Schools and hobby clubs need a cheap two-wheel robot car chassis on which beginners can mount their own controller, motor driver and batteries and learn to program movement. It is sold as a kit without electronics. A beginner should finish it in one lesson with a small screwdriver and pliers, and a teacher should be able to check the wiring at a glance.

We make small moulded and pressed components, and expect to sell 10,000 kits a year. Price matters more than refinement. Our moulding presses take nothing longer than about 100 mm, and we have no labour for assembling whole cars.

The car runs indoors, on dry hard floors and thin carpet. It is carried about, bumped into walls and leaned on. The power comes from four to six AA cells.

Schools already own spare wheels and drives of the common hobby pattern, and ours must interchange with them. Their shaft is 5.4 mm across with two flats 3.7 mm apart and enters the wheel by 8 mm. The drive is held by two M3 bolts 17.5 mm apart.

The chassis must also take, without drilling, the two common controller boards, 68.6 × 53.3 mm and 101.6 × 53.3 mm. Measured from one corner, both have M3 holes at (14.0, 2.5), (15.2, 50.8), (66.0, 7.6) and (66.0, 35.6) mm.

| Need | Target or limit |
|---|---|
| Payload | 0.5 kg |
| Supply | 5 to 10 V, 6 V nominal |
| Continuous draw at 6 V | 4.2 W at most |
| Free-running speed at 6 V | 0.7 m/s |
| Ramp with full payload | 10° |
| Circle swept when turning on the spot | 300 mm at most |
| Length × width × height | 240 × 170 × 105 mm at most |
| Mass without payload | 400 g at most |
| Hand pressing down over the drive axle | 50 N, no lasting damage |
| Controller board | held at all four holes |

---

**What the ramp and the cells allow**

I start with the ramp. I budget 330 g for the chassis, so with its payload the car weighs 0.83 kg, or 8.1 N. A 10° slope takes 8.1 × sin 10° = 1.4 N, and I allow 0.25 N for rolling, so the two wheels must pull about 1.65 N for as long as the ramp lasts. The 4.2 W limit gives each motor 0.35 A at 6 V.

A brushed size 130 motor is cheap and suits the 5 to 10 V range. I take its winding as 8.3 Ω and its idle current as 0.12 A. Through a 48:1 gearbox I expect 0.13 N·m at the wheel for each ampere above idle, so 0.35 A gives 0.03 N·m. On a 67 mm tyre, two wheels pull 2 × 0.03 / 0.0335 = 1.8 N. That is under a tenth to spare on estimates, so the ramp isn't shown yet.

The same gearing gives about 200 rpm at 6 V with no load, and 20.9 rad/s × 0.0335 m = 0.70 m/s. Half the reduction would halve the pull to 0.9 N and fail the ramp. Twice the reduction would halve the speed.

On 10 V a stalled motor draws 10 / 8.3 = 1.2 A and puts 0.14 N·m on the wheel. That is the load case for the gears.

**The third point on the floor**

Two wheels need a third support. A plain skid is cheapest, but with the payload above it, it carries about 6 N. At a friction of 0.3 it would drag with 1.8 N, which is all the pull I have. So I use a swivel castor with 15 mm of trail, its pivot 105.5 mm behind the axle. The price is a small sideways kick of the tail at each reversal, while the castor swings round.

The castor wheel reaches 132.75 mm behind the axle. Turning on the spot therefore sweeps a circle of about 266 mm.

Nothing supports the nose. The payload's centre of mass has to lie between axle and castor, and a heavy pack put ahead of the axle tips the car forward.

**Two levels of flat sheet**

The base is 208 mm long, too long for the moulding presses, so it is laser-cut sheet. The long board, a row of AA cells and a driver would fill one level end to end. I add a deck of 145 × 95 mm on three posts 39 mm tall.

Both plates are acrylic. The base is 4 mm thick because the drives and the castor hang from it. The deck is 2.5 mm. Both are clear, so the wiring shows through them; under a dark base the motor leads would show only from the side. Acrylic is brittle, and liquid threadlocker crazes it, so the short M3 screws have nylon locking patches.

The base has 53 small holes. Most are 3.2 mm holes for the user's parts, and those for posts and castor are 3.4 mm to take up scatter between parts. The four for the drives are 3.1 mm, drilled in a jig. Their screws stand 8.5 mm apart, so 0.1 mm of play lets a wheel toe by 0.7°. With 3.4 mm holes it would be 2.7°.

Four holes fit the controller pattern. One lies partly over the left gearbox, which runs only 1.05 mm under the base, so it is countersunk from below. Another would fall 1.9 mm from one of the general paired holes and run into it, which would leave a board on three screws. So that paired hole stands 1.9 mm further out, on the pattern, and doesn't mirror its partner. The long board's front corners also overhang the rounded nose by 2 to 4 mm, where a slanting knock can hit them, so the nose must grow to cover them.

**Gearbox**

With the motors across the car, end to end, their shafts would need 2 × 37.8 = 76 mm, and only 59 mm lies between the gearboxes. So each motor lies lengthwise and drives a crown gear. The steps are 24/8, 28/10, 24/14 and 30/9, which multiply to 48. The three spur meshes share two parallel axes 11.6 mm apart: the idler turns freely on the output shaft, and the crown and second gears turn on one 2 mm steel pin.

Gears and output shaft are moulded acetal, except the idler. It rubs on the acetal shaft and meshes with two acetal gears, so it is nylon. In the last mesh a stalled motor puts 0.14 N·m / 8.9 mm = 16 N on the teeth, which I estimate at 36 MPa, still to be tested. Case and cover are ABS mouldings with 1.4 mm walls, parted on the motor's axis so that each draws straight off its core. The shaft runs directly in them.

The hand load is the shaft's worst case. With 50 N midway between the wheels plus the car's weight, each wheel takes about 29 N, 14 mm outside the place where the flats begin. A plain acetal shaft has a section modulus of about 10 mm³ there, so the stress would be 29 × 14 / 10 = 41 MPa. Acetal yields at about 65 MPa. A hand on the deck's edge puts 48 N on one wheel, which would make 67 MPa and could bend the shaft for good. So a hardened steel core, 2 mm across and 36 mm long, is pressed into the shaft. Its section modulus is 0.785 mm³. Even if it carries the whole load, its stress is 48 × 14 / 0.785 = 856 MPa, and it yields at about 1500 MPa. The acetal bends with it and sees about 22 MPa. The core adds a part and a pressing step.

The motor slides into a cradle behind the gearbox, and a soft TPU strap hooks over it. Its pinion is 5.2 mm across and passes through the 6.25 mm bore for the motor's nose, so a motor can be changed without opening the gears.

**Hanging the drives, and the wheels**

The drive's two bolts run sideways, while the base wants screws from above. An aluminium block of 14 × 5 × 24 mm turns the corner. It is sawn from flat bar, so it needs no mould or die. Its upper bolt sits 3.5 mm under the base, where the lock nut's corner clears by 0.3 mm.

The rim is ABS, moulded with two slides for the tyre's bed, and the hollow tyre is natural rubber. The hub is 0.06 mm tight over the shaft's flats, so a wheel should go on and off by hand. I expect about 35 N, to be tested with the shaft's steel core pressed in. Its bore grips it only between the two pairs of flats, but scatter may still swell them. The tyre runs 2.5 mm from the base's edge.

**Castor**

Plate, fork and ball cup are pressed from mild steel and zinc plated. Two rows of 2.5 mm balls carry the swivel. A shouldered rivet sets their play, and a semi-tubular rivet is the axle of the polypropylene wheel. Four brass spacers, 10 mm long, bring the castor down to the floor. Posts and spacers are the same 4.5 mm hexagon bar.

We buy motors, pins, balls, screws and nuts.

**Leads, assembly and service**

Each motor has a red and a black lead, 70 to 87 mm long, with tinned ends. They go up round the base's edge, behind the tyres, and the user must tie them clear of the tread. They are too short to reach a board through the 17.5 mm cable hole ahead of the axle, which serves wiring that the user adds there.

A stalled motor on 10 V makes 12 W of heat, and the kit has nothing to stop it. A beginner's driver may not stop it either, so each motor must get its own overload cut-out, chosen by stalling motors on 5 to 10 V. It has to trip at 5 / 8.3 = 0.6 A yet carry 0.35 A up the ramp, and its resistance may cost some speed.

We press the cores into the shafts, close the gearboxes, rivet the castor and fit the tyres. The buyer bolts on the blocks and pushes on the wheels. The posts are screwed to the base first, because drives and castor then cover their screws. A controller's countersunk screw must also go in before the left drive. Drives, castor and deck follow. Three screws free the deck again.

**Check against the brief**

- Payload 0.5 kg: met on paper on level floor (the deck sees 4.9 × 105.5 / 4 / 99 = 1.3 MPa), if its centre of mass lies near the centre line, between axle and castor. Going down a ramp, it must lie well behind the axle, or the car tips forward; how far is to be worked out with braking and marked on the deck.
- Supply 5 to 10 V: missed until each motor has a cut-out that trips over the whole range; the gear teeth at a 10 V stall are to be tested.
- Draw: 2 × 0.35 A × 6 V = 4.2 W by calculation, with nothing to spare; to be tested.
- Speed: 0.70 m/s by calculation, but each ohm in a cut-out takes off 2% and misses the target, so the motor must be matched to it; to be tested with the cut-outs in.
- Ramp: 1.8 N against 1.65 N; to be tested, because the margin is thin and a warm cut-out may trip. A payload right over the castor leaves only about 2 N on the wheels, and they may slip, so it needs a rear mark too.
- Turning circle: met, 266 of 300 mm.
- Size: met, 217 × 152 × 93 mm within 240 × 170 × 105 mm.
- Mass: met by estimate, 330 of 400 g.
- Hand load: by calculation the shaft's core has a factor of 1.7 with the hand at the deck's edge, to be tested; the acrylic round the block screws is the other doubt. The 5 mm block levers 48 × 33.5 / 2.5 = 640 N onto its two screws, so the stress there must be worked out, and the block widened if it is too high.
- Controller board: met, all four holes, within 0.1 mm of the pattern each way.
- Hobby wheels and drives: shaft and bolt spacing are as given. The grip of the schools' own wheels is to be tested, because our shaft narrows by 0.1 mm toward its end and the core may widen it.
- Screwdriver and pliers: met; the kit's screws have a cross recess, and pliers hold the four nuts. One lesson: to be tested.
- Wiring in view: partly met. It shows through the clear deck and base, but only where nothing stands on them, so the instructions must keep the driver's terminals uncovered.
- Carpet and knocks: to be tested; the brittle acrylic nose meets the wall first, and needs a soft bumper if it cracks.
- Our presses and labour: met; no moulding is longer than 67 mm, of 100 mm allowed, and the buyer assembles the car.
- Low price at 10,000 a year: not costed.

**Open points**

The model that follows doesn't have these yet:

- Motor cut-outs: no release without them.
- A nose that covers the long board's corners.
- Front and rear marks on the deck for the payload's centre of mass.

design.py (build123d, millimetres) builds the pieces and their assembly, and ends with product, the parts list, where each made piece names the folder of its shop programs. Its other words: bodies: what moves as one, the first standing still; joins: how the copies of a body hold; joints: a tree, each at 0 in the pose drawn; couples: gears, screws, belts and cables; rolls: how it runs on the floor; cables: drawn only; order: each copy with the way it comes from, and how far; show: about six seconds of the product at work; along: threaded on before the wire is fixed; carries: the load of its use; yearly: how many are made in a year; spec: the ratings, loads, sizes and flows of such a product; drives: what moves each axis; tools: tool points with their payload. Part 1 of 2:

FILE: design.py
"""Two-wheel robot car chassis: acrylic base and deck, two 48:1 gearmotors, a swivel castor."""

import functools
from math import acos, cos, pi, radians, sin, tan

from build123d import *


# The nose points to -x; the origin lies on the floor under the middle of the drive axle.
M3, M3_CLEAR, M3_TAP_DRILL = 3, 3.2, 2.5
M3_FIXING = 3.4  # the holes under screw heads take up the scatter of two cut patterns
M3_CLOSE = 3.1  # the block screws stand in close, jig-drilled holes, which keep each wheel within 0.7 deg of straight ahead

# Drive wheel; depths run inboard from the rim's outer face
TYRE_R, TYRE_W, TRACK = 33.5, 26, 126
TREAD_PITCHES, TREAD_DEPTH, TREAD_CROWN, TREAD_PHASE = 30, 0.9, 0.8, 5
TREAD_ROW, RING_GROOVE = 4.2, 1.3  # four rows of blocks lie between the two rows on the shoulders
CROSS_GROOVE, ZIGZAG = 1.6, 1.2
SHOULDER_END, SHOULDER_STEP = 30.4, 0.6  # the shoulder blocks end in a step on the sidewall
TYRE_WALL, BEAD_W, BEAD_STRETCH = 1.8, 2.2, 0.022  # the beads are drawn as moulded, smaller than their seats
RIM_R, RIM_W, FLANGE_T = 25.5, 24, 1.6
SEAT_R, WELL_R = 23.7, 22.6
LIP_R, BARREL_R, LEDGE_R, LEDGE_DEPTH = 23.7, 22, 20.7, 8
SPOKES, SPOKE_TIP_W, SPOKE_TAPER, GUSSET_R, SPOKE_T, SPOKE_FALL, SPOKE_EDGE = 5, 5.4, 5.5, 5.2, 2.4, 1.8, 0.6
RECESS_R, RECESS_DEPTH, CAP_R = 9, 3.6, 4.8
STUDS, STUD_RING, STUD_D = 4, 6.5, 1.7
RIB_T, RIB_DEPTHS = 1.25, (11.5, 8.5, 15)  # at the hub, behind the recess and at the barrel
EJECTOR_RING, EJECTOR_D, EJECTOR_DEPTH = 17.5, 2.3, 13.2  # a round pad on each rib
BOSS_D, SOCKET_DEPTH = 8.6, 8
# The oblong socket is tight over the shaft's flats and only centres its round, so the hub can spring: the wheel goes on and off with about 35 N.
SOCKET_GRIP, SOCKET_SLIP, SOCKET_CORNER = 0.06, 0.08, 0.7
LEFT_WHEEL_TURN, RIGHT_WHEEL_TURN = 2.5, 180
AXLE_Z = TYRE_R

# Gearbox, in its own frame: z along the output shaft (outboard), x toward the motor
BOX_FRONT, BOX_REAR, BOX_H, BOX_HALF, BOX_WALL, BOX_CORNER = -11.2, 26, 22.4, 9.3, 1.4, 5.5
BOX_IN = BOX_HALF - BOX_WALL
DRAFT = 1
LUG_L, LUG_W, LUG_T, LUG_HOLE = 4.6, 5.2, 2.4, 2.6
BOLT_X, BOLT_PITCH, BOLT_HOLE = 21, 17.5, 3.1  # TT gearmotor fixing
BOX_SCREW_X, BOX_SCREW_Y, BOX_SCREW_SEAT, BOX_SCREW_BOSS = 22.7, 4.8, 7.4, 5.6
BOX_SCREW_L, BOX_SCREW_PILOT, BOX_SCREW_CLEAR, BOX_SCREW_RECESS = 14, 1.6, 2.3, 4
PEG_X, PEG_Y, PEG_D, PEG_L = -8.2, 8.2, 1.5, 2
MOTOR_X, BULKHEAD_T = 25.5, 1.6
CRADLE_END, CRADLE_HALF, CRADLE_PLAY = 36.3, 8.7, 0.1
HOOK_X, HOOK_L, HOOK_W, HOOK_H = 31.5, 3.5, 4, 1.3
SHAFT_D, SHAFT_FLATS, SHAFT_HALF = 5.4, 3.7, 18.5  # TT two-flat wheel shaft
CORE_D, CORE_L, CORE_DRAFT = 2, 36, 0.06  # the bore narrows toward its middle, so that it grips the steel core between the flats, not under them
JOURNAL_D, JOURNAL_HALF, SEAT_LAND, FINE_DRAFT = 5.8, 10.2, 2.9, 0.55
PIN_D, PIN_L, PIN_FOOT, PIN_ROOM = 2, 18, -8.2, 0.7  # an ISO 2338 pin may be 0.5 over its length
RUN, JOURNAL_RUN, PIN_RUN, SLIP, PUSH, PRESS, LEAD_IN = 0.2, 0.15, 0.1, 0.1, 0.02, 0.05, 0.3  # fits on the diameter
THRUST_GAP, END_PLAY = 0.05, 0.2  # between the gears of a stack, and over its top
PIN_TOP = PIN_FOOT + PIN_L + PIN_ROOM

# Greased gear train, 24/8 x 28/10 x 24/14 x 30/9 = 48; each gear is (teeth, module, profile shift, tip radius, root radius)
# The spur teeth are long: with all bearing play taken up (0.2), each mesh keeps a contact ratio of 1.15 or more.
CROWN_MODULE, MODULE, PRESSURE_ANGLE, BACKLASH, ROOT_ROUND = 0.5, 0.6, radians(20), 0.1, 0.25
MOTOR_PINION, CROWN_TEETH = (8, CROWN_MODULE, 0.4, 2.58, 1.58), 24
CROWN_PINION, IDLER_WHEEL = (10, MODULE, 0.4, 3.81, 2.37), (28, MODULE, -0.05, 9.11, 7.67)
IDLER_PINION, SECOND_WHEEL = (14, MODULE, 0.5, 5.1, 3.72), (24, MODULE, -0.15, 7.76, 6.38)
SECOND_PINION, OUTPUT_WHEEL = (9, MODULE, 0.3, 3.47, 2.12), (30, MODULE, -0.46, 9.27, 8)
PIN_X = 11.6  # the centre distance of all three spur meshes
CROWN_IN, CROWN_OUT = 5.9, 6.9
CROWN_Z = (-4.2, -2.8, -1.75, 2.85)  # back, tooth root, tooth tip, top of the pinion
IDLER_Z = (-1, 1.2, 4.9)  # back, top of the wheel, top of the pinion
SECOND_Z = (CROWN_Z[3] + THRUST_GAP, 4.6, BOX_IN - END_PLAY)
OUTPUT_Z = (IDLER_Z[2] + THRUST_GAP, 7.6, BOX_IN - END_PLAY)  # back, top of the wheel, top of the collar
GATE_X, GATE_WELL_D, GATE_WELL_DEPTH = 4.9, 2.2, 0.6  # the second gear's gate lies in a well, so that its stub clears the motor pinion
PINION_L, PINION_HUB_L, PINION_HUB_D, PINION_GAP = 4, 3, 3.8, 2.3

# Size 130 motor (FA-130 can and nose), in its own frame: shaft along +z from the front face, tags on the +y flat
MOTOR_D, MOTOR_FLATS, MOTOR_L, CAN_L, CAN_T = 20.1, 15.1, 25, 19.6, 0.5
NOSE_D, NOSE_L, TAIL_D, TAIL_L = 6.15, 1.6, 10, 2
ROTOR_SHAFT_D, ROTOR_FRONT, ROTOR_REAR = 2, 9.5, -28.3
KNURL_D, KNURL_RIDGES, KNURL_Z = 2.15, 10, (2.8, 5.3)  # bites into the pinion's hub
BUSH_D, BUSH_L = 4.6, 1.6
MAGNET_BORE, MAGNET_W, MAGNET_Z = 13.4, 11, (-16, -3)
POLES, STACK_D, STACK_Z = 3, 12.8, (-13.5, -5.5)
COMMUTATOR_D, COMMUTATOR_Z = 3.6, (-23.6, -17)
BRUSH_T, BRUSH_W, BRUSH_Z, TAG_X, TAG_TOP = 0.2, 1.8, -22, 6, 9.2

# Motor strap
STRAP_T, STRAP_W, STRAP_PAD_W, STRAP_RING_D = 1, 8.4, 11.4, 16
STRAP_END, STRAP_PAD_END, STRAP_BEND = 28.5, 38, 2.4
STRAP_DIMPLE_X, STRAP_DIMPLE_D, STRAP_DIMPLE = 39, 4, 0.2
STRAP_STRETCH = 0.5  # each leg is so much too short for its hook, and pulls the motor against the bulkhead
WINDOW_X, WINDOW_L, WINDOW_W = HOOK_X + STRAP_STRETCH, HOOK_L + 0.5, HOOK_W + 0.6

# Motor block
BLOCK_W, BLOCK_T, BLOCK_H, BLOCK_EDGE = 14, 5, 24, 3.5  # the upper nut clears the base at any angle
BLOCK_Y, BLOCK_PITCH, BLOCK_THREAD = 27, 8.5, 6
BOX_Y = BLOCK_Y + BLOCK_T / 2 + BOX_HALF

# Base and deck
BASE_Z = AXLE_Z + BOLT_PITCH / 2 + BLOCK_EDGE
BASE_T, BASE_W, TAIL_X, TAIL_R = 4, 95, 124, 9
NOSE_X, NOSE_SIDE, WING_TIP = -84, (-75.3, 42), (-44.5, 66.7)
WING_ROOT, WING_R, SHOULDER_X, SHOULDER_R = (-41, 56.3), 20, -28.5, 14
CABLE_HOLE_X, CABLE_HOLE_D = -25.5, 17.5
PAIRED_HOLES = [(-79.3, 13), (-74.3, 11), (-59.5, 43.5), (-45.7, 43.5), (-34.3, 32.5), (47, 8.5),
                (85.7, 40.5), (91.7, 27), (92.7, 37), (100, 27), (102, 40.5), (112, 18.5)]
CENTRE_HOLES = [-74.3, -4, 10.7, 17.2, 61, 75, 81]
# The first two board holes, the one at (3.8, 20) and the sunk hole carry the controller
BOARD_HOLES = [(-48.3, -13), (-48.3, 14.9), (-13.6, 21.3), (3.8, 20), (4.7, 40), (34, -23), (45, -28.7), (51.5, 20), (53, 32), (83, 20)]
SUNK_HOLE = (2.5, -28.2)  # third hole of the pattern that Arduino Uno and Mega share
SUNK_D = 7  # it lies over the left gearbox, so it is countersunk from below for an ISO 10642 M3 head
DECK_FRONT, DECK_L, DECK_T = -34, 145, 2.5
HEX_AF, POST_L, POST_THREAD, SPACER_L = 4.5, 39, 7, 10
POSTS = [(-12, -40), (-12, 40), (93.5, 0)]
BASE_TOP = BASE_Z + BASE_T
DECK_Z = BASE_TOP + POST_L

# Castor; plate and fork are drawn from their top faces, on the swivel axis
SWIVEL_X, TRAIL, CASTOR_PITCH = 105.5, 15, (29, 22.5)
PLATE_L, PLATE_W, PLATE_CORNER, SHEET_T = 36.5, 30, 3.75, 1
DISH_R, DISH_DEPTH, DISH_SLOPE, DISH_BEND = 11.8, 2.8, 55, 1.2
FORK_R, FORK_W, FORK_REAR, FORK_BEND, SKIRT_DEPTH, EYE_R = 12.3, 16.6, 15, 2.5, 4.2, 4.1
BALL_D, UPPER_BALLS, UPPER_RING, LOWER_BALLS, LOWER_RING, RACE_DEPTH = 2.5, 16, 6.6, 10, 4.2, 0.7
CUP_T, KING_D, KING_TAIL_D, KING_HEAD_D, KING_HEAD_H = 0.8, 5.6, 4, 8, 1.4
KING_SET = (6, 0.9)  # the head that is upset over the plate: across, high
ROLLER_R, ROLLER_W, ROLLER_HUB_W = 12.25, 13, 14
CASTOR_AXLE_D, AXLE_HEAD_D, AXLE_HEAD_H, AXLE_HOLLOW_D, AXLE_HOLLOW_DEPTH = 5, 7, 1, 3.6, 2.5
BALL_PLAY, RACE_PLAY, KING_PLAY = 0.02, 0.3, 0.3  # the weight closes the upper race, so the play lies over the lower one
PLATE_Z = BASE_Z - SPACER_L
UPPER_BALL_Z = PLATE_Z - DISH_DEPTH - SHEET_T + RACE_DEPTH - BALL_D / 2 - BALL_PLAY
FORK_Z = UPPER_BALL_Z - BALL_D / 2 - BALL_PLAY + RACE_DEPTH
LOWER_BALL_Z = FORK_Z - SHEET_T - BALL_D / 2 - RACE_PLAY
CUP_Z = LOWER_BALL_Z - BALL_D / 2 - BALL_PLAY - CUP_T
KING_SHOULDER = PLATE_Z - DISH_DEPTH - SHEET_T - CUP_Z

SCREW_HEAD_D, SCREW_HEAD_H, LEAD_D, SOLDER_D = 5, 2, 1.5, 2.2
SCREW_L, CASTOR_SCREW_L, BOLT_L = 8, 5, 30

CASTOR_HOLES = [(sx * CASTOR_PITCH[0] / 2, sy * CASTOR_PITCH[1] / 2) for sx in (-1, 1) for sy in (-1, 1)]
BLOCK_SCREWS = [(BOLT_X + sx * BLOCK_PITCH / 2, sy * BLOCK_Y) for sy in (-1, 1) for sx in (-1, 1)]
ON_FLOOR = (Align.CENTER, Align.CENTER, Align.MIN)


def polar(r, angle):
    return r * cos(angle), r * sin(angle)


def outline(*corners, plane=Plane.XZ):
    """A closed outline through corners (u, v) or (u, v, radius)."""
    with BuildSketch(plane) as sketch:
        with BuildLine():
            Polyline(*[c[:2] for c in corners], close=True)
        make_face()
        for c in corners:
            if len(c) == 3:
                fillet(sketch.vertices().sort_by_distance((c[0], c[1], 0))[0], c[2])
    return sketch.sketch


def two_flats(d, flats, plane=Plane.XY):
    """A circle with flats toward +y and -y."""
    with BuildSketch(plane) as sketch:
        Circle(d / 2)
        Rectangle(d + 1, flats, mode=Mode.INTERSECT)
    return sketch.sketch


def cone(d, z0, z1, at=(0, 0), draft=DRAFT):
    """A boss or core pin, d across at z0, that narrows toward z1."""
    plane = Plane((*at, z0), z_dir=(0, 0, 1 if z1 > z0 else -1))
    return Solid.make_cone(d / 2, d / 2 - abs(z1 - z0) * tan(radians(draft)), abs(z1 - z0), plane)


def seat_taper(along):
    """By how much the wheel seat has narrowed so far along from its root: a straight land, then draft."""
    return 2 * max(along - SEAT_LAND, 0) * tan(radians(FINE_DRAFT))


def rod(d, z0, z1, at=(0, 0)):
    return Solid.make_cylinder(d / 2, z1 - z0, Plane((*at, z0)))


# ---------------------------------------------------------------- chassis

def make_base():
    with BuildPart() as base:
        with BuildSketch() as plan:
            with BuildLine():
                nose = TangentArc((NOSE_X, 0), NOSE_SIDE, tangent=(0, 1))
                TangentArc(NOSE_SIDE, WING_TIP, tangent=nose % 1)
                RadiusArc(WING_TIP, WING_ROOT, WING_R)
                RadiusArc(WING_ROOT, (SHOULDER_X, BASE_W / 2), -SHOULDER_R)
                Polyline((SHOULDER_X, BASE_W / 2), (TAIL_X, BASE_W / 2), (TAIL_X, 0))
                mirror(about=Plane.XZ)
            make_face()
            fillet([v for v in plan.vertices().group_by(Axis.X)[-1] if abs(v.Y) > 1], TAIL_R)
            with Locations((CABLE_HOLE_X, 0)):
                Circle(CABLE_HOLE_D / 2, mode=Mode.SUBTRACT)
            with Locations(*[(x, s * y) for x, y in PAIRED_HOLES for s in (-1, 1)], *[(x, 0) for x in CENTRE_HOLES], *BOARD_HOLES, SUNK_HOLE):
                Circle(M3_CLEAR / 2, mode=Mode.SUBTRACT)
            with Locations(*POSTS, *[(SWIVEL_X + x, y) for x, y in CASTOR_HOLES]):
                Circle(M3_FIXING / 2, mode=Mode.SUBTRACT)
            with Locations(*BLOCK_SCREWS):
                Circle(M3_CLOSE / 2, mode=Mode.SUBTRACT)
        extrude(amount=BASE_T)
        with Locations(SUNK_HOLE):
            Cone(SUNK_D / 2, 0, SUNK_D / 2, align=ON_FLOOR, mode=Mode.SUBTRACT)
    return base.part


def make_deck():
    with BuildPart() as deck:
        with BuildSketch():
            with Locations((DECK_FRONT + DECK_L / 2, 0)):
                Rectangle(DECK_L, BASE_W)
            with Locations(*POSTS):
                Circle(M3_FIXING / 2, mode=Mode.SUBTRACT)
        extrude(amount=DECK_T)
    return deck.part


def hex_pillar(length, bores):
    """Hexagon bar with chamfered ends and M3 threads (from, to)."""
    r = HEX_AF / 2
    with BuildPart() as pillar:
        with BuildSketch():
            RegularPolygon(r, 6, major_radius=False)
        extrude(amount=length)
        revolve(outline((0, 0), (r - 0.05, 0), (r + 0.45, 0.5), (r + 0.45, length - 0.5), (r - 0.05, length), (0, length)), Axis.Z, mode=Mode.INTERSECT)
        add([rod(M3, *span) for span in bores], mode=Mode.SUBTRACT)
    return pillar.part


def make_post():
    with BuildPart() as post:
        add(hex_pillar(POST_L, [(0, POST_THREAD), (POST_L - POST_THREAD, POST_L)]))
        add([rod(M3_TAP_DRILL, 0, POST_THREAD + 1.5), rod(M3_TAP_DRILL, POST_L - POST_THREAD - 1.5, POST_L)], mode=Mode.SUBTRACT)  # tap drill
    return post.part


def make_spacer():
    return hex_pillar(SPACER_L, [(0, SPACER_L)])


def make_motor_block():
    """Hangs from z = 0, the face that meets the base."""
    with BuildPart() as block:
        Box(BLOCK_W, BLOCK_T, BLOCK_H, align=(Align.CENTER, Align.CENTER, Align.MAX))
        with BuildSketch(Plane.XZ):
            with Locations((0, -BLOCK_EDGE), (0, -BLOCK_EDGE - BOLT_PITCH)):
                Circle(M3_CLEAR / 2)
        extrude(amount=BLOCK_T, both=True, mode=Mode.SUBTRACT)
        with GridLocations(BLOCK_PITCH, 0, 2, 1):
            Hole(M3 / 2, BLOCK_THREAD)
            Hole(M3_TAP_DRILL / 2, BLOCK_THREAD + 1.5)
    return block.part


# ---------------------------------------------------------------- drive wheel

def spoke_outline(z):
    """The five spokes at height z, drafted toward the outer face; the first points to +y."""
    grow, slope, between = -z * tan(radians(1.5 * DRAFT)), tan(radians(SPOKE_TAPER)), pi / SPOKES
    half = SPOKE_TIP_W / 2 - (SEAT_R - BARREL_R) * slope + grow
    crotch = (half + SEAT_R * slope) / (sin(between) + slope * cos(between))
    corners = []
    for k in range(SPOKES):
        a = pi / 2 + 2 * between * k
        corners += [(SEAT_R * cos(a) + s * half * sin(a), SEAT_R * sin(a) - s * half * cos(a)) for s in (1, -1)]
        corners.append((*polar(crotch, a + between), GUSSET_R - grow))
    return outline(*corners, plane=Plane.XY.offset(z))


def spoke_star():
    with BuildPart() as star:
        loft([spoke_outline(z) for z in (0.5, -RIM_W - 4)], ruled=True)
    return star.part


def wheel_socket(mouth):
    """The room for the TT shaft, from its mouth upward."""
    root = SHAFT_HALF - SOCKET_DEPTH - JOURNAL_HALF
    with BuildPart() as socket:
        for depth in (0, SEAT_LAND - root, SOCKET_DEPTH):
            less = seat_taper(root + depth)
            with BuildSketch(Plane.XY.offset(mouth + depth)):
                RectangleRounded(SHAFT_D + SOCKET_SLIP - less, SHAFT_FLATS - SOCKET_GRIP - less, SOCKET_CORNER)
        loft(ruled=True)
    return socket.part


def make_rim():
    """The outer face lies at z = 0, the hub points to -z."""
    boss_end = BOX_Y + SHAFT_HALF - SOCKET_DEPTH - (TRACK + RIM_W) / 2
    floor, inner = -RECESS_DEPTH, -RIM_W
    at_hub, at_recess, at_barrel = RIB_DEPTHS
    with BuildPart() as spider:
        revolve(outline((0, 0), (RECESS_R - 0.5, 0), (RIM_R, -SPOKE_FALL - 0.5), (RIM_R, boss_end - 1), (0, boss_end - 1)), Axis.Z)
        add(spoke_star(), mode=Mode.INTERSECT)
        fillet(spider.faces().filter_by(GeomType.CONE).sort_by(Axis.Z)[-1].outer_wire().edges().filter_by(lambda e: e.center().Z < -0.1), SPOKE_EDGE)
        revolve(outline((0, -0.5), (CAP_R - 0.1, -0.5, 0.5), (CAP_R + 0.1, floor), (RECESS_R - 1.1, floor), (RECESS_R - 0.1, -0.4), (RECESS_R + 0.8, 0.3),
                        (BARREL_R - 3.5, 0.3), (BARREL_R - 0.4, -SPOKE_FALL - 0.3), (BARREL_R + 0.3, -SPOKE_FALL - 2), (BARREL_R + 0.3, -LEDGE_DEPTH - 1),
                        (LEDGE_R - 0.1, -LEDGE_DEPTH - 1), (LEDGE_R - 0.3, -SPOKE_FALL - SPOKE_T), (RECESS_R + 1.4, -0.3 - SPOKE_T),
                        (RECESS_R, floor - 1.8), (BOSS_D / 2 + 0.3, floor - 1.8), (BOSS_D / 2 - 0.1, boss_end), (0, boss_end)), Axis.Z, mode=Mode.INTERSECT)
    with BuildPart() as rib:
        with BuildSketch(Plane.XY.offset(-SPOKE_FALL - 0.6)):
            Rectangle(RIB_T, 2 * SEAT_R)
        extrude(amount=-at_barrel, taper=0.6)
        extrude(outline((3.5, floor - 1), (RECESS_R + 0.2, floor - 1), (RECESS_R + 1, -2.5), (BARREL_R + 0.4, -SPOKE_FALL - SPOKE_T + 0.3),
                        (BARREL_R + 0.4, -at_barrel), (RECESS_R + 1, -at_recess, 4), (3.5, -at_hub), plane=Plane.YZ), amount=RIB_T, both=True, mode=Mode.INTERSECT)
        add(cone(EJECTOR_D, -SPOKE_FALL - 1, -EJECTOR_DEPTH, (0, EJECTOR_RING), 0.6))
    with BuildPart() as rim:
        revolve(outline((RIM_R, -FLANGE_T + 0.1), (RIM_R - 0.05, 0, 0.7), (LIP_R, 0), (LIP_R - 0.2, -0.5), (BARREL_R, -1.3, 0.8),
                        (LEDGE_R + 0.7, -LEDGE_DEPTH + 0.4), (LEDGE_R, -LEDGE_DEPTH), (LEDGE_R + 0.05, -LEDGE_DEPTH - 1.2), (BARREL_R - 0.1, -13),
                        (BARREL_R + 0.4, inner, 1), (RIM_R - 0.05, inner, 0.7), (RIM_R, inner + FLANGE_T - 0.1), (SEAT_R, inner + FLANGE_T),
                        (SEAT_R, -13.5), (WELL_R, -9), (WELL_R + 0.4, -5.5), (SEAT_R, -4.5), (SEAT_R, -FLANGE_T)), Axis.Z)
        add(spider.part)
        with PolarLocations(0, SPOKES):
            add(rib.part)
        with Locations((0, 0, floor - 0.1)), PolarLocations(STUD_RING, STUDS):
            Cone(STUD_D / 2 + 0.1, STUD_D / 2, 1.5, align=ON_FLOOR)
            with Locations((0, 0, 1.3)):
                Sphere(STUD_D / 2 - 0.05)
        # Socket for the TT shaft, with a lead-in, and the core that thins the hub
        add(wheel_socket(boss_end), mode=Mode.SUBTRACT)
        chamfer(rim.faces().sort_by(Axis.Z)[0].inner_wires()[0].edges(), 0.4)
        add(cone(SHAFT_FLATS - 0.5, boss_end + SOCKET_DEPTH, -2.5, draft=0.7), mode=Mode.SUBTRACT)
    return rim.part


def tread_radius(z):
    """The tread is crowned."""
    return TYRE_R - TREAD_CROWN * (z / (2 * TREAD_ROW)) ** 2


def mirrored(half):
    """Corners on one side of the u axis, followed by their mirror image."""
    return [*half, *[(c[0], -c[1], *c[2:]) for c in reversed(half)]]


def ring_groove(z):
    """The corners of the groove that runs round the tread at z."""
    near, far, floor = z - RING_GROOVE / 2, z + RING_GROOVE / 2, tread_radius(z) - TREAD_DEPTH + 0.15
    return [(tread_radius(near), near), (floor, near + 0.15), (floor, far - 0.15), (tread_radius(far), far)]


def tyre_section():
    """The tyre's wall with its ring grooves: two beads, two sidewalls and the tread."""
    w, heel, crown_in = TYRE_W / 2, RIM_W / 2 - FLANGE_T, TYRE_R - TREAD_DEPTH - TYRE_WALL
    bead, tread = SEAT_R * (1 - BEAD_STRETCH), [*ring_groove(0)[2:], *ring_groove(TREAD_ROW), *ring_groove(2 * TREAD_ROW)]
    return outline(*mirrored([*tread, (TYRE_R - 1.5, w - 0.8, 2), (SHOULDER_END, w - 0.1), (SHOULDER_END - 0.3, w - 0.1 - SHOULDER_STEP),
                              (RIM_R + 2.8, w + 0.2, 3), (RIM_R + 0.15, w - 1.1), (RIM_R + 0.15, heel), (bead, heel),
                              (bead, heel - BEAD_W), (RIM_R + 1, heel - BEAD_W, 1), (RIM_R + 2.6, w - TYRE_WALL, 1),
                              (crown_in - TREAD_CROWN - 0.1, w - TYRE_WALL - 1.2, 1), (crown_in, TREAD_ROW)]))


def make_tyre():
    """Axis z, the middle of the tread at z = 0."""
    w, floor = TYRE_W / 2, TYRE_R - TREAD_DEPTH
    half = [(ZIGZAG, TREAD_ROW), (0, 2 * TREAD_ROW), (0, w + 1)]
    path = [*[(-y, -z) for y, z in reversed(half)], *half]
    with BuildPart() as cross_groove:
        extrude(outline(*[(y - CROSS_GROOVE / 2, z) for y, z in path], *[(y + CROSS_GROOVE / 2, z) for y, z in reversed(path)],
                        plane=Plane.YZ.offset(TYRE_R - 5)), amount=6, dir=(1, 0, 0))
        revolve(outline(*mirrored([(floor, TREAD_ROW / 2), (floor - TREAD_CROWN + 0.05, 2 * TREAD_ROW), (floor - 1.3, w - 2), (SHOULDER_END - 0.2, w - SHOULDER_STEP),
                                   (SHOULDER_END - 1.6, w + 1), (0, w + 1)])), Axis.Z, mode=Mode.SUBTRACT)
    with BuildPart() as tyre:
        revolve(tyre_section(), Axis.Z)
        with PolarLocations(0, TREAD_PITCHES, TREAD_PHASE):
            add(cross_groove.part, mode=Mode.SUBTRACT, clean=False)
    return tyre.part


# ---------------------------------------------------------------- gears

def half_tooth(gear, r):
    """Half the angle that a tooth takes up at radius r."""
    teeth, module, shift, *_ = gear
    base = module * teeth / 2 * cos(PRESSURE_ANGLE)
    rolled = acos(min(base / r, 1))
    thickness = module * (pi / 2 + 2 * shift * tan(PRESSURE_ANGLE)) - BACKLASH / 2
    return thickness / (module * teeth) + tan(PRESSURE_ANGLE) - PRESSURE_ANGLE - tan(rolled) + rolled


def gear_outline(gear, z):
    """Involute teeth with fully rounded roots, the first along +x."""
    teeth, module, _, tip, root = gear
    start, pitch = max(root + ROOT_ROUND, module * teeth / 2 * cos(PRESSURE_ANGLE)), 2 * pi / teeth
    flank = lambda middle, side: [polar(r, middle + side * half_tooth(gear, r)) for r in (start, start + 0.4 * (tip - start), tip)]
    with BuildSketch(Plane.XY.offset(z)) as sketch:
        with BuildLine():
            for k in range(teeth):
                rising, falling = flank(k * pitch, -1), flank(k * pitch, 1)
                ThreePointArc(*rising)
                Line(rising[-1], falling[-1])
                ThreePointArc(*falling)
                ThreePointArc(falling[0], polar(root, (k + 0.5) * pitch), flank((k + 1) * pitch, -1)[0])
        make_face()
    return sketch.sketch


def crown_tooth_section(r):
    """At radius r a crown tooth is a rack tooth, at the pressure angle with which the pinion rolls there."""
    rolling = r * MOTOR_PINION[0] / CROWN_TEETH
    slope = tan(acos(CROWN_MODULE * MOTOR_PINION[0] / 2 * cos(PRESSURE_ANGLE) / rolling))
    half = rolling * (pi / MOTOR_PINION[0] - half_tooth(MOTOR_PINION, rolling)) - BACKLASH / 2
    sides = [(half - (z + rolling) * slope, z) for z in (CROWN_Z[1] - 0.05, CROWN_Z[2])]
    return outline(*sides, *[(-y, z) for y, z in reversed(sides)], plane=Plane.YZ.offset(r))


def make_motor_pinion():
    with BuildPart() as pinion:
        extrude(gear_outline(MOTOR_PINION, PINION_HUB_L), amount=PINION_L, dir=(0, 0, 1))
        Cylinder(PINION_HUB_D / 2, PINION_HUB_L, align=ON_FLOOR)
        add(rod(ROTOR_SHAFT_D - PRESS, 0, PINION_HUB_L + PINION_L), mode=Mode.SUBTRACT)
        chamfer(pinion.faces().sort_by(Axis.Z)[0].inner_wires()[0].edges(), LEAD_IN)
    return pinion.part


def make_crown_gear():
    back, root, _, top = CROWN_Z
    with BuildPart() as tooth:
        loft([crown_tooth_section(r) for r in (CROWN_IN, CROWN_OUT - 0.1)], ruled=True)
    with BuildPart() as crown:
        add(rod(2 * CROWN_OUT, back, root))
        with PolarLocations(0, CROWN_TEETH):
            add(tooth.part)
        extrude(gear_outline(CROWN_PINION, root), amount=top - root, dir=(0, 0, 1))
        add(rod(PIN_D + PIN_RUN, back, top), mode=Mode.SUBTRACT)
        chamfer(crown.faces().sort_by(Axis.Z)[0].inner_wires()[0].edges(), LEAD_IN)
    return crown.part


def journal_bore():
    """The running fit round the output shaft's inboard journal, in the idler and in the case."""
    return cone(JOURNAL_D + JOURNAL_RUN, OUTPUT_Z[0], -JOURNAL_HALF, draft=FINE_DRAFT)


def compound_gear(wheel, pinion, levels, bore):
    back, step, top = levels
    with BuildPart() as gear:
        extrude(gear_outline(wheel, back), amount=step - back, dir=(0, 0, 1))
        extrude(gear_outline(pinion, step), amount=top - step, dir=(0, 0, 1))
        add(bore, mode=Mode.SUBTRACT)
        chamfer([gear.faces().sort_by(Axis.Z)[end].inner_wires()[0].edges()[0] for end in (0, -1)], LEAD_IN)
    return gear.part


def make_idler_gear():
    return compound_gear(IDLER_WHEEL, IDLER_PINION, IDLER_Z, journal_bore())


def make_second_gear():
    back = SECOND_Z[0]
    with BuildPart() as gear:
        add(compound_gear(SECOND_WHEEL, SECOND_PINION, SECOND_Z, rod(PIN_D + PIN_RUN, 0, BOX_IN)))
        add(cone(GATE_WELL_D, back, back + GATE_WELL_DEPTH, (GATE_X, 0), 15), mode=Mode.SUBTRACT)
    return gear.part


def make_output_shaft():
    back, face, collar = OUTPUT_Z
    with BuildPart() as shaft:
        add([cone(JOURNAL_D, back, -JOURNAL_HALF, draft=FINE_DRAFT), rod(JOURNAL_D, back, JOURNAL_HALF)])
        for s in (-1, 1):
            loft([two_flats(SHAFT_D - seat_taper(along), SHAFT_FLATS - seat_taper(along), Plane.XY.offset(s * (JOURNAL_HALF + along)))
                  for along in (0, SEAT_LAND, SHAFT_HALF - JOURNAL_HALF)], ruled=True)
        chamfer([e for end in (0, -1) for e in shaft.faces().sort_by(Axis.Z)[end].edges()], LEAD_IN)
        extrude(gear_outline(OUTPUT_WHEEL, back), amount=face - back, dir=(0, 0, 1))
        add(rod(JOURNAL_D + 2, face, collar))
        add([cone(CORE_D + PUSH, s * SHAFT_HALF, 0, draft=CORE_DRAFT) for s in (-1, 1)], mode=Mode.SUBTRACT)
    return shaft.part


def gear_turns(output):
    """Turns of second gear, idler, crown gear and motor pinion that put all teeth in mesh."""
    second = 180 + (180 - OUTPUT_WHEEL[0] * output) / SECOND_PINION[0]
    idler = (180 - SECOND_WHEEL[0] * (second - 180)) / IDLER_PINION[0]
    crown = 180 + (180 - IDLER_WHEEL[0] * idler) / CROWN_PINION[0]
    return second, idler, crown, (CROWN_TEETH * crown - 180) / MOTOR_PINION[0]


# ---------------------------------------------------------------- gearbox housing

BOLTS = [(BOLT_X, s * BOLT_PITCH / 2) for s in (-1, 1)]
BOX_SCREWS = [(BOX_SCREW_X, s * BOX_SCREW_Y) for s in (-1, 1)]
PEGS = [(PEG_X, s * PEG_Y) for s in (-1, 1)]


def along_motor(x):
    return Plane((x, 0, 0), x_dir=(0, 1, 0), z_dir=(1, 0, 0))


@functools.cache
def housing_half():
    """What case and cover share, standing on the parting face at z = 0: shell, motor cradle and strap hook."""
    h, inner, bulkhead = BOX_H / 2, BOX_H / 2 - BOX_WALL, MOTOR_X - BULKHEAD_T
    with BuildPart() as room:
        extrude(outline(*mirrored([(bulkhead, inner), (BOX_FRONT + BOX_WALL, inner)]), plane=Plane.XY), amount=BOX_IN, dir=(0, 0, 1), taper=DRAFT)
        fillet(room.faces().sort_by(Axis.Z)[-1].edges(), 0.4)
        for d, places in ((PEG_D + 2.4, PEGS), (BOLT_HOLE + 2.3, BOLTS), (BOX_SCREW_BOSS + 0.3, BOX_SCREWS)):
            add([cone(d, BOX_IN, 0, at) for at in places], mode=Mode.SUBTRACT)
    with BuildPart() as pocket:
        extrude(two_flats(MOTOR_D + 2 * CRADLE_PLAY, MOTOR_FLATS + 2 * CRADLE_PLAY, along_motor(bulkhead)), amount=MOTOR_L, dir=(1, 0, 0))
        split(bisect_by=Plane((MOTOR_X, 0, MOTOR_FLATS / 2 - 0.6), z_dir=(1, 0, -tan(radians(FINE_DRAFT)))), keep=Keep.TOP)
    with BuildPart() as half:
        extrude(outline((BOX_FRONT, -h, BOX_CORNER), (BOX_REAR, -h), (BOX_REAR, h), (BOX_FRONT, h, BOX_CORNER), plane=Plane.XY),
                amount=BOX_HALF, dir=(0, 0, 1), taper=DRAFT)
        fillet(half.faces().sort_by(Axis.Z)[-1].edges(), 0.4)
        with BuildSketch(along_motor(MOTOR_X)):
            Circle(h - 0.05)
            Rectangle(BOX_H, CRADLE_HALF, align=(Align.CENTER, Align.MIN), mode=Mode.INTERSECT)
        extrude(amount=CRADLE_END - MOTOR_X)
        split(bisect_by=Plane((CRADLE_END, 0, 0), z_dir=(1, 0, tan(radians(DRAFT)))), keep=Keep.BOTTOM)
        with BuildSketch(Plane.XY.offset(CRADLE_HALF)):
            with Locations((HOOK_X + HOOK_L / 2, 0)):
                Rectangle(HOOK_L, HOOK_W)
        extrude(amount=HOOK_H)
        chamfer(half.edges().group_by(Axis.Z)[-1].sort_by(Axis.X)[-1], HOOK_H - 0.2)  # lead-in for the strap
        add(room.solids().sort_by(SortBy.VOLUME)[-1], mode=Mode.SUBTRACT)
        add(pocket.part, mode=Mode.SUBTRACT)
        # Bore for the motor's nose, and the lead-ins of bore and cradle
        nose = (NOSE_D + SLIP) / 2
        revolve(outline((bulkhead - BOX_SCREW_BOSS, 0), (bulkhead - BOX_SCREW_BOSS, nose), (MOTOR_X - 0.4, nose), (MOTOR_X + 0.4, nose + 0.6), (MOTOR_X + 0.4, 0),
                        plane=Plane.XY), Axis.X, mode=Mode.SUBTRACT)
        loft([two_flats(MOTOR_D + over, MOTOR_FLATS + over, along_motor(x)) for x, over in ((CRADLE_END - 1.2, 0), (CRADLE_END + 0.1, 0.9))], mode=Mode.SUBTRACT)
        add([cone(BOLT_HOLE + 0.2, 0, BOX_HALF, at, 0.6) for at in BOLTS], mode=Mode.SUBTRACT)
    return half.part


def make_gearbox_case():
    """The inboard half, below z = 0; it carries the gears while they are stacked."""
    idler_seat, crown_seat, pilot_end = IDLER_Z[0] - THRUST_GAP, CROWN_Z[0] - THRUST_GAP, BOX_SCREW_SEAT - BOX_SCREW_L - 0.8
    with BuildPart() as case:
        add(housing_half().mirror(Plane.XY))
        with BuildSketch():
            with Locations((BOX_FRONT - LUG_L, 0)):
                Rectangle(LUG_L + 0.5, LUG_W, align=(Align.MIN, Align.CENTER))
            with Locations((BOX_FRONT - LUG_L / 2, 0)):
                Circle(LUG_HOLE / 2, mode=Mode.SUBTRACT)
        extrude(amount=-LUG_T)
        add(cone(JOURNAL_D + 2.1, -BOX_IN, idler_seat, draft=FINE_DRAFT))
        add(cone(PIN_D + 3, -BOX_IN, crown_seat, (PIN_X, 0)))
        add(journal_bore(), mode=Mode.SUBTRACT)
        add([cone(JOURNAL_D + 0.7, idler_seat, idler_seat - 0.4, draft=45), cone(PIN_D + 0.6, crown_seat, crown_seat - 0.4, (PIN_X, 0), 45)], mode=Mode.SUBTRACT)
        add(rod(PIN_D - PUSH, PIN_FOOT, 0, (PIN_X, 0)), mode=Mode.SUBTRACT)
        add([cone(PEG_D - PUSH, 0, -BOX_IN + 1, at, FINE_DRAFT) for at in PEGS], mode=Mode.SUBTRACT)
        add([cone(d + 2 * LEAD_IN, 0, -LEAD_IN - 0.1, at, 45) for d, places in ((PEG_D, PEGS), (BOX_SCREW_PILOT, BOX_SCREWS)) for at in places], mode=Mode.SUBTRACT)
        add([cone(BOX_SCREW_PILOT, 0, pilot_end, at, FINE_DRAFT) for at in BOX_SCREWS], mode=Mode.SUBTRACT)
    return case.part


def make_gearbox_cover():
    """The outboard half, above z = 0."""
    with BuildPart() as cover:
        add(housing_half())
        add(cone(JOURNAL_D + 2.6, BOX_HALF, BOX_HALF + 0.7, draft=10))
        add(cone(PIN_D + 2.6, BOX_HALF, PIN_TOP + 0.9, (PIN_X, 0), 8))
        add([cone(PEG_D, 0, -PEG_L, at, FINE_DRAFT) for at in PEGS])
        add(rod(JOURNAL_D + JOURNAL_RUN, 0, JOURNAL_HALF), mode=Mode.SUBTRACT)
        add(rod(PIN_D - PUSH, 0, PIN_TOP, (PIN_X, 0)), mode=Mode.SUBTRACT)
        add([cone(JOURNAL_D + JOURNAL_RUN + 0.6, BOX_IN, BOX_IN + 0.4, draft=45), cone(PIN_D + 0.6, BOX_IN, BOX_IN + 0.4, (PIN_X, 0), 45)], mode=Mode.SUBTRACT)
        add([cone(BOX_SCREW_CLEAR, 0, BOX_HALF, at, 0.6) for at in BOX_SCREWS], mode=Mode.SUBTRACT)
        add([cone(BOX_SCREW_RECESS, BOX_HALF, BOX_SCREW_SEAT, at) for at in BOX_SCREWS], mode=Mode.SUBTRACT)
    return cover.part


def strap_line(out):
    """The strap's inner face (out = 0) or outer face (out = STRAP_T) in the gearbox's frame, as a filled outline."""
    back, flat, on_cradle = MOTOR_X + MOTOR_L + out, MOTOR_FLATS / 2 + 0.1 + out, CRADLE_HALF + out
    half = [(STRAP_END - 1, on_cradle + 0.15), (CRADLE_END + 1, on_cradle, 6), (back, flat, STRAP_BEND - STRAP_T + out)]
    return outline(*mirrored(half))


def make_motor_strap():
    back = MOTOR_X + MOTOR_L
    half = [(STRAP_END, STRAP_PAD_W / 2, 1), (STRAP_PAD_END, STRAP_PAD_W / 2 - 0.2, 1), (STRAP_PAD_END + 1.5, STRAP_W / 2 + 0.2), (back + 2, STRAP_W / 2)]
    with BuildPart() as dimples:
        with Locations((STRAP_DIMPLE_X, 0, 0)):
            Cylinder(STRAP_DIMPLE_D / 2, BOX_H)
        extrude(strap_line(STRAP_T - STRAP_DIMPLE), amount=STRAP_PAD_W, both=True, mode=Mode.SUBTRACT)
    with BuildPart() as strap:
        extrude(strap_line(STRAP_T), amount=STRAP_PAD_W, both=True)
        extrude(strap_line(0), amount=STRAP_PAD_W, both=True, mode=Mode.SUBTRACT)
        extrude(outline(*mirrored(half), plane=Plane.XY), amount=BOX_H, both=True, mode=Mode.INTERSECT)
        extrude(two_flats(STRAP_RING_D, MOTOR_FLATS - 1, along_motor(back)), amount=STRAP_T, dir=(1, 0, 0))
        with BuildSketch(along_motor(back)):
            Circle((TAIL_D + RUN) / 2)
        extrude(amount=STRAP_T, mode=Mode.SUBTRACT)
        with Locations((WINDOW_X, 0, 0)):
            Box(WINDOW_L, WINDOW_W, BOX_H, align=(Align.MIN, Align.CENTER, Align.CENTER), mode=Mode.SUBTRACT)
        add(dimples.part, mode=Mode.SUBTRACT)
    return strap.part


# ---------------------------------------------------------------- the bought motor

def make_motor_can():
    with BuildPart() as can:
        extrude(two_flats(MOTOR_D, MOTOR_FLATS), amount=CAN_L, dir=(0, 0, -1))
        fillet(can.faces().sort_by(Axis.Z)[-1].edges(), 0.6)
        with BuildSketch(Plane.XY.offset(-CAN_L)):
            Circle(MOTOR_D / 2)
            Rectangle(MOTOR_D + 1, 2, mode=Mode.INTERSECT)
        extrude(amount=-2)  # the tabs that hold the end cap
        add(rod(NOSE_D, 0, NOSE_L))
        extrude(two_flats(MOTOR_D - 2 * CAN_T, MOTOR_FLATS - 2 * CAN_T, Plane.XY.offset(-CAN_T)), amount=MOTOR_L, dir=(0, 0, -1), mode=Mode.SUBTRACT)
        add(rod(BUSH_D, -CAN_T, NOSE_L), mode=Mode.SUBTRACT)
        with Locations((0, 0, MAGNET_Z[1] + 0.3)):
            Box(MOTOR_D + 1, 3.6, 0.5, mode=Mode.SUBTRACT)  # slits of the dents that stop the magnets
    return can.part


def make_motor_brush():
    """A leaf on the +x side of the commutator; its outer end is the solder tag."""
    x, y = COMMUTATOR_D / 2 + 0.02, 4.4
    with BuildPart() as brush:
        extrude(outline((x, -2), (x + BRUSH_T, -2), (x + BRUSH_T, y), (TAG_X + BRUSH_T, y), (TAG_X + BRUSH_T, TAG_TOP), (TAG_X, TAG_TOP),
                        (TAG_X, y + BRUSH_T), (x, y + BRUSH_T), plane=Plane.XY), amount=BRUSH_W / 2, both=True)
    return brush.part


BRUSH_PLACES = [Location((0, 0, BRUSH_Z), (0, turn, 0)) for turn in (0, 180)]


def make_motor_end_cap():
    with BuildPart() as cap:
        extrude(two_flats(MOTOR_D, MOTOR_FLATS, Plane.XY.offset(-CAN_L)), amount=MOTOR_L - CAN_L, dir=(0, 0, -1))
        fillet(cap.faces().sort_by(Axis.Z)[0].edges(), 1.5)
        extrude(two_flats(MOTOR_D - 2 * CAN_T, MOTOR_FLATS - 2 * CAN_T, Plane.XY.offset(-CAN_L)), amount=1.5, dir=(0, 0, 1))
        add(rod(TAIL_D, -MOTOR_L - TAIL_L, -MOTOR_L))
        with BuildSketch(Plane.XY.offset(-MOTOR_L + 1.2)):
            add(two_flats(MOTOR_D - 3.4, MOTOR_FLATS - 3.4))
            with Locations((0, 4)):
                Rectangle(MOTOR_D, 4, align=(Align.CENTER, Align.MIN), mode=Mode.SUBTRACT)
        extrude(amount=10, mode=Mode.SUBTRACT)
        add([rod(BUSH_D, -MOTOR_L - 0.4, -CAN_L - 2), rod(ROTOR_SHAFT_D + 0.3, ROTOR_REAR, 0)], mode=Mode.SUBTRACT)
        add([make_motor_can(), *[place * make_motor_brush() for place in BRUSH_PLACES]], mode=Mode.SUBTRACT)
    return cap.part


def make_motor_magnet():
    with BuildPart() as magnet:
        with BuildSketch(Plane.XY.offset(MAGNET_Z[0])):
            Circle(MOTOR_D / 2 - CAN_T)
            Circle(MAGNET_BORE / 2, mode=Mode.SUBTRACT)
            Rectangle(MOTOR_D, MAGNET_W, align=(Align.MIN, Align.CENTER), mode=Mode.INTERSECT)
        extrude(amount=MAGNET_Z[1] - MAGNET_Z[0])
    return magnet.part


def make_motor_magnet_spring():
    """A U of wire along the can's flat, wedged between the magnets."""
    wire, x = 0.6, 4.6
    with BuildPart() as spring:
        with BuildLine(Plane.XZ.offset(MAGNET_W / 2 + wire / 2)) as path:
            FilletPolyline((-x, MAGNET_Z[1] - 1), (-x, MAGNET_Z[0]), (x, MAGNET_Z[0]), (x, MAGNET_Z[1] - 1), radius=2)
        with BuildSketch(Plane(path.line @ 0, z_dir=path.line % 0)):
            Circle(wire / 2)
        sweep(path=path.line)
    return spring.part


def make_motor_bush():
    with BuildPart() as bush:
        Cylinder(BUSH_D / 2, BUSH_L, align=ON_FLOOR)
        Hole((ROTOR_SHAFT_D + 0.04) / 2)
    return bush.part


def make_motor_rotor():
    """Knurled shaft, thrust collar and three-pole lamination stack."""
    crest, root = KNURL_D / 2, ROTOR_SHAFT_D - KNURL_D / 2
    knurl = [polar((crest, root)[k % 2], pi * k / KNURL_RIDGES) for k in range(2 * KNURL_RIDGES)]
    with BuildPart() as rotor:
        with BuildSketch(Plane.XY.offset(STACK_Z[0])):
            Circle(STACK_D / 2)
            Circle(STACK_D / 2 - 0.9, mode=Mode.SUBTRACT)
            with PolarLocations(STACK_D / 2, POLES, 180 / POLES):
                Rectangle(3, 1.6, mode=Mode.SUBTRACT)
            with PolarLocations(0, POLES):
                Rectangle(STACK_D / 2 - 0.5, 1.8, align=(Align.MIN, Align.CENTER))
            Circle(2)
        extrude(amount=STACK_Z[1] - STACK_Z[0])
        add([rod(ROTOR_SHAFT_D, ROTOR_REAR, ROTOR_FRONT), rod(3.4, STACK_Z[1], -0.1)])
        chamfer([rotor.edges().sort_by(Axis.Z)[end] for end in (0, -1)], 0.2)
        add(rod(KNURL_D, *KNURL_Z), mode=Mode.SUBTRACT)
        extrude(outline(*knurl, plane=Plane.XY.offset(KNURL_Z[0])), amount=KNURL_Z[1] - KNURL_Z[0], dir=(0, 0, 1))
    return rotor.part


def make_motor_coil():
    """The winding round the pole that points to +x."""
    length = STACK_Z[1] - STACK_Z[0]
    with BuildPart() as coil:
        with BuildSketch(Plane((2.05, 0, sum(STACK_Z) / 2), x_dir=(0, 1, 0), z_dir=(1, 0, 0))):
            RectangleRounded(5.4, length + 3.6, 1.8)
            Rectangle(1.8, length, mode=Mode.SUBTRACT)
        extrude(amount=2.7)
    return coil.part


def make_motor_commutator():
    with BuildPart() as commutator:
        add(rod(COMMUTATOR_D, *COMMUTATOR_Z))
        with Locations((0, 0, COMMUTATOR_Z[0])), PolarLocations(COMMUTATOR_D / 2, POLES):
            Box(0.6, 0.25, 5, align=ON_FLOOR, mode=Mode.SUBTRACT)
        add(rod(6.6, COMMUTATOR_Z[1] - 1, COMMUTATOR_Z[1]))
        add(rod(ROTOR_SHAFT_D, *COMMUTATOR_Z), mode=Mode.SUBTRACT)
    return commutator.part


# ---------------------------------------------------------------- castor

def race_section(inset):
    """The groove that the upper balls run in, below z = 0 (inset = 0), or the bead behind it (inset = SHEET_T)."""
    trough, blend = BALL_D / 2 + 0.1 + inset, SHEET_T + 0.3 - inset
    turn = acos(1 - RACE_DEPTH / (trough + blend))
    half, kink = (trough + blend) * sin(turn), (trough * sin(turn), -inset - blend * (1 - cos(turn)))
    with BuildSketch(Plane.XZ) as section:
        with BuildLine():
            ThreePointArc((UPPER_RING - kink[0], kink[1]), (UPPER_RING, -inset - RACE_DEPTH), (UPPER_RING + kink[0], kink[1]))
            for s in (-1, 1):
                TangentArc((UPPER_RING + s * half, -inset), (UPPER_RING + s * kink[0], kink[1]), tangent=(-s, 0))
            Polyline((UPPER_RING - half, -inset), (UPPER_RING - half, 1), (UPPER_RING + half, 1), (UPPER_RING + half, -inset))
        make_face()
    return section.sketch


def plate_form(down):
    """All that lies above the plate's top face (down = 0) or above its underside (down = SHEET_T)."""
    shift, foot = down * tan(radians(DISH_SLOPE / 2)), DISH_R - DISH_DEPTH / tan(radians(DISH_SLOPE))
    with BuildPart() as form:
        revolve(outline((0, -DISH_DEPTH - down), (foot + shift, -DISH_DEPTH - down, DISH_BEND + down), (DISH_R + shift, -down, DISH_BEND + SHEET_T - down),
                        (PLATE_L, -down), (PLATE_L, 10), (0, 10)), Axis.Z)
        revolve(Location((0, 0, -DISH_DEPTH - SHEET_T), (180, 0, 0)) * race_section(SHEET_T - down), Axis.Z, mode=Mode.SUBTRACT)
    return form.part


def make_castor_plate():
    with BuildPart() as plate:
        add(plate_form(SHEET_T))
        add(plate_form(0), mode=Mode.SUBTRACT)
        with BuildSketch():
            RectangleRounded(PLATE_L, PLATE_W, PLATE_CORNER)
            Circle((KING_TAIL_D + 0.1) / 2, mode=Mode.SUBTRACT)
            with Locations(*CASTOR_HOLES):
                Circle(M3_FIXING / 2, mode=Mode.SUBTRACT)
        extrude(amount=2 * DISH_DEPTH, both=True, mode=Mode.INTERSECT)
    return plate.part


def fork_form(inset):
    """The fork's outside (inset = 0) or inside (inset = SHEET_T) as a solid that runs on past its trimmed edges."""
    r, w, rear = FORK_R - inset, FORK_W / 2 - inset, 2 * TRAIL
    with BuildPart() as form:
        with BuildSketch(Plane.XY.offset(-inset)) as plan:
            Circle(r)
            Rectangle(rear, 2 * w, align=(Align.MIN, Align.CENTER))
            fillet([v for v in plan.vertices() if 0 < v.X < FORK_R and abs(abs(v.Y) - w) < 0.01], 5 + inset)
        extrude(amount=-FORK_Z)
        fillet(form.faces().sort_by(Axis.Z)[-1].edges().sort_by(Axis.X)[:-1], FORK_BEND - inset)
        revolve(race_section(inset), Axis.Z, mode=Mode.SUBTRACT)
    return form.part

def fork_side():
    """The fork seen along the wheel's axle: crown, skirt and leg."""
    eye = Vector(TRAIL, ROLLER_R - FORK_Z)
    front, rear = (eye + Vector(polar(EYE_R, radians(a))) for a in (232, 18))
    with BuildSketch(Plane.XZ) as side:
        with BuildLine():
            Polyline(rear, (FORK_REAR, -FORK_BEND), (FORK_REAR, 1), (-FORK_R - 1, 1), (-FORK_R - 1, -SKIRT_DEPTH), (-3.5, -SKIRT_DEPTH), front)
            ThreePointArc(front, eye + Vector(0, -EYE_R), rear)
        make_face()
        fillet(side.vertices().sort_by_distance((-3.5, -SKIRT_DEPTH, 0))[0], 8)
    return side.sketch


def make_castor_fork():
    with BuildPart() as fork:
        add(fork_form(0))
        add(fork_form(SHEET_T), mode=Mode.SUBTRACT)
        extrude(fork_side(), amount=FORK_R + 1, both=True, mode=Mode.INTERSECT)
        add(rod(KING_D + KING_PLAY, -2 * SHEET_T, 0), mode=Mode.SUBTRACT)
        with BuildSketch(Plane.XZ):
            with Locations((TRAIL, ROLLER_R - FORK_Z)):
                Circle((CASTOR_AXLE_D + 0.1) / 2)
        extrude(amount=FORK_W, both=True, mode=Mode.SUBTRACT)
    return fork.part


def cup_line(out, height):
    """The retainer's inside (out = 0) or outside (out = CUP_T), from the axis to that height."""
    r = LOWER_RING + BALL_D / 2 + 0.1 + out
    return [(0, CUP_T - out), (r, CUP_T - out, BALL_D / 2 + out), (r, height)]


def make_castor_cup():
    height = CUP_T + BALL_D / 2 + 0.2
    with BuildPart() as cup:
        revolve(outline(*cup_line(0, height), *reversed(cup_line(CUP_T, height))), Axis.Z)
        Hole((KING_D + 0.1) / 2)
    return cup.part


def make_king_rivet():
    """Stands on the face that carries the cup; the shoulder sets the play of both races."""
    top = KING_SHOULDER + SHEET_T
    with BuildPart() as rivet:
        revolve(outline((0, -KING_HEAD_H), (KING_HEAD_D / 2, -KING_HEAD_H, 0.5), (KING_HEAD_D / 2, 0), (KING_D / 2, 0), (KING_D / 2, KING_SHOULDER),
                        (KING_TAIL_D / 2, KING_SHOULDER), (KING_TAIL_D / 2, top), (KING_SET[0] / 2, top), (KING_SET[0] / 2, top + KING_SET[1], 0.5), (0, top + KING_SET[1])), Axis.Z)
    return rivet.part


def make_castor_axle():
    """A semi-tubular rivet: the head under z = 0, the hollow end rolled over the far leg."""
    r, head, hollow, top = CASTOR_AXLE_D / 2, AXLE_HEAD_D / 2, AXLE_HOLLOW_D / 2, FORK_W + AXLE_HEAD_H
    with BuildPart() as axle:
        revolve(outline((0, -AXLE_HEAD_H - 0.5), (head, -AXLE_HEAD_H - 0.5, 0.8), (head, 0), (r, 0), (r, FORK_W), (head, FORK_W), (head, top, 0.6),
                        (hollow, top, 0.9), (hollow, FORK_W - AXLE_HOLLOW_DEPTH + 0.8), (0, FORK_W - AXLE_HOLLOW_DEPTH)), Axis.Z)
    return axle.part


def make_castor_wheel():
    bore, hub, web = (CASTOR_AXLE_D + RUN) / 2, CASTOR_AXLE_D / 2 + 2.2, 1.4  # the faces are cored down to a web
    half = [(bore + 0.07, ROLLER_HUB_W / 2 - 0.3), (bore + 0.35, ROLLER_HUB_W / 2), (hub, ROLLER_HUB_W / 2), (hub + 0.2, web, 0.8), (ROLLER_R - 3, web, 0.8),
            (ROLLER_R - 2.7, ROLLER_W / 2, 0.6), (ROLLER_R - 0.2, ROLLER_W / 2, 1.8)]
    with BuildPart() as wheel:
        revolve(outline((bore, 0), *half, (ROLLER_R, 0), *mirrored(half)[len(half):]), Axis.Z)
    return wheel.part


# ---------------------------------------------------------------- bought hardware

def pan_screw(d, length, head_d=SCREW_HEAD_D, head_h=SCREW_HEAD_H, point=0.35):
    """A cross-recess pan head screw: the head stands on z = 0."""
    tip = min(point, 0.4 * d)
    with BuildPart() as recess:
        with Locations((0, 0, head_h)), PolarLocations(0, 2, angular_range=180):
            Box(head_d, 0.22 * d, 2 * head_h)
        revolve(outline((0, 0.25 * head_h), (0.1 * head_d, 0.25 * head_h), (0.33 * head_d, head_h), (0, head_h)), Axis.Z, mode=Mode.INTERSECT)
    with BuildPart() as screw:
        revolve(outline((0, head_h), (head_d / 2, head_h, 0.6 * head_h), (head_d / 2, 0), (d / 2, 0), (d / 2, point - length), (d / 2 - tip, -length), (0, -length)), Axis.Z)
        add(recess.part, mode=Mode.SUBTRACT)
    return screw.part


def make_screw():
    return pan_screw(M3, SCREW_L)


def make_castor_screw():
    return pan_screw(M3, CASTOR_SCREW_L)


def make_motor_bolt():
    return pan_screw(M3, BOLT_L)


def make_gearbox_screw():
    return pan_screw(2, BOX_SCREW_L, 3.8, 1.66, 1.6)


def make_nut():
    """A lock nut with a nylon insert."""
    with BuildPart() as nut:
        with BuildSketch():
            RegularPolygon(5.5 / 2, 6, major_radius=False)
        extrude(amount=2.4)
        revolve(outline((M3 / 2, 0), (2.7, 0), (3.3, 0.35), (3.3, 2.05), (2.7, 2.4), (M3 / 2, 2.4)), Axis.Z, mode=Mode.INTERSECT)
        revolve(outline((M3 / 2, 2.4), (2.6, 2.4), (2.6, 4, 0.4), (M3 / 2, 4)), Axis.Z)
    return nut.part


def make_gear_pin():
    with BuildPart() as pin:
        Cylinder(PIN_D / 2, PIN_L, align=ON_FLOOR)
        chamfer(pin.edges().filter_by(GeomType.CIRCLE), 0.2)
    return pin.part


def make_shaft_core():
    """The steel core of the output shaft, with its middle at z = 0."""
    with BuildPart() as core:
        Cylinder(CORE_D / 2, CORE_L)
        chamfer(core.edges().filter_by(GeomType.CIRCLE), 0.2)
    return core.part


def make_ball():
    with BuildPart() as ball:
        Sphere(BALL_D / 2)
    return ball.part


# ---------------------------------------------------------------- places

# Copy 1 of each drive piece is the left one (-y), copy 2 the right one: the same gearmotor turned over.
SIDES = (-1, 1)
BOXES = [Location((0, s * BOX_Y, AXLE_Z), (-90 * s, 0, 0)) for s in SIDES]
MOTORS = [box * Plane((MOTOR_X, 0, 0), x_dir=(0, -1, 0), z_dir=(-1, 0, 0)).location for box in BOXES]
WHEEL_TURNS = (LEFT_WHEEL_TURN, RIGHT_WHEEL_TURN)
SHAFTS = [box * Rot(0, 0, turn) for box, turn in zip(BOXES, WHEEL_TURNS)]
SECONDS = [box * Pos(PIN_X, 0, 0) * Rot(0, 0, gear_turns(turn)[0]) for box, turn in zip(BOXES, WHEEL_TURNS)]
IDLERS = [box * Rot(0, 0, gear_turns(turn)[1]) for box, turn in zip(BOXES, WHEEL_TURNS)]
CROWNS = [box * Pos(PIN_X, 0, 0) * Rot(0, 0, gear_turns(turn)[2]) for box, turn in zip(BOXES, WHEEL_TURNS)]
ROTORS = [motor * Rot(0, 0, -gear_turns(turn)[3]) for motor, turn in zip(MOTORS, WHEEL_TURNS)]
UPSIDE_DOWN = Rot(180, 0, 0)

if __name__ == "__main__":
    post, spacer, block, rim, tyre = make_post(), make_spacer(), make_motor_block(), make_rim(), make_tyre()
    case, cover, strap, pin, core = make_gearbox_case(), make_gearbox_cover(), make_motor_strap(), make_gear_pin(), make_shaft_core()
    pinion, crown, idler, second, shaft = make_motor_pinion(), make_crown_gear(), make_idler_gear(), make_second_gear(), make_output_shaft()
    can, end_cap, magnet, magnet_spring, bush = make_motor_can(), make_motor_end_cap(), make_motor_magnet(), make_motor_magnet_spring(), make_motor_bush()
    brush, rotor, coil, commutator = make_motor_brush(), make_motor_rotor(), make_motor_coil(), make_motor_commutator()
    screw, castor_screw, bolt, box_screw, nut, ball = make_screw(), make_castor_screw(), make_motor_bolt(), make_gearbox_screw(), make_nut(), make_ball()
    assembly = Compound(children=[
        Location((0, 0, BASE_Z)) * make_base(),  # Base-1
        Location((0, 0, DECK_Z)) * make_deck(),  # Deck-1
        *[Location((x, y, BASE_TOP)) * post for x, y in POSTS],  # Post
        *[Location((SWIVEL_X + x, y, PLATE_Z)) * spacer for x, y in CASTOR_HOLES],  # Spacer
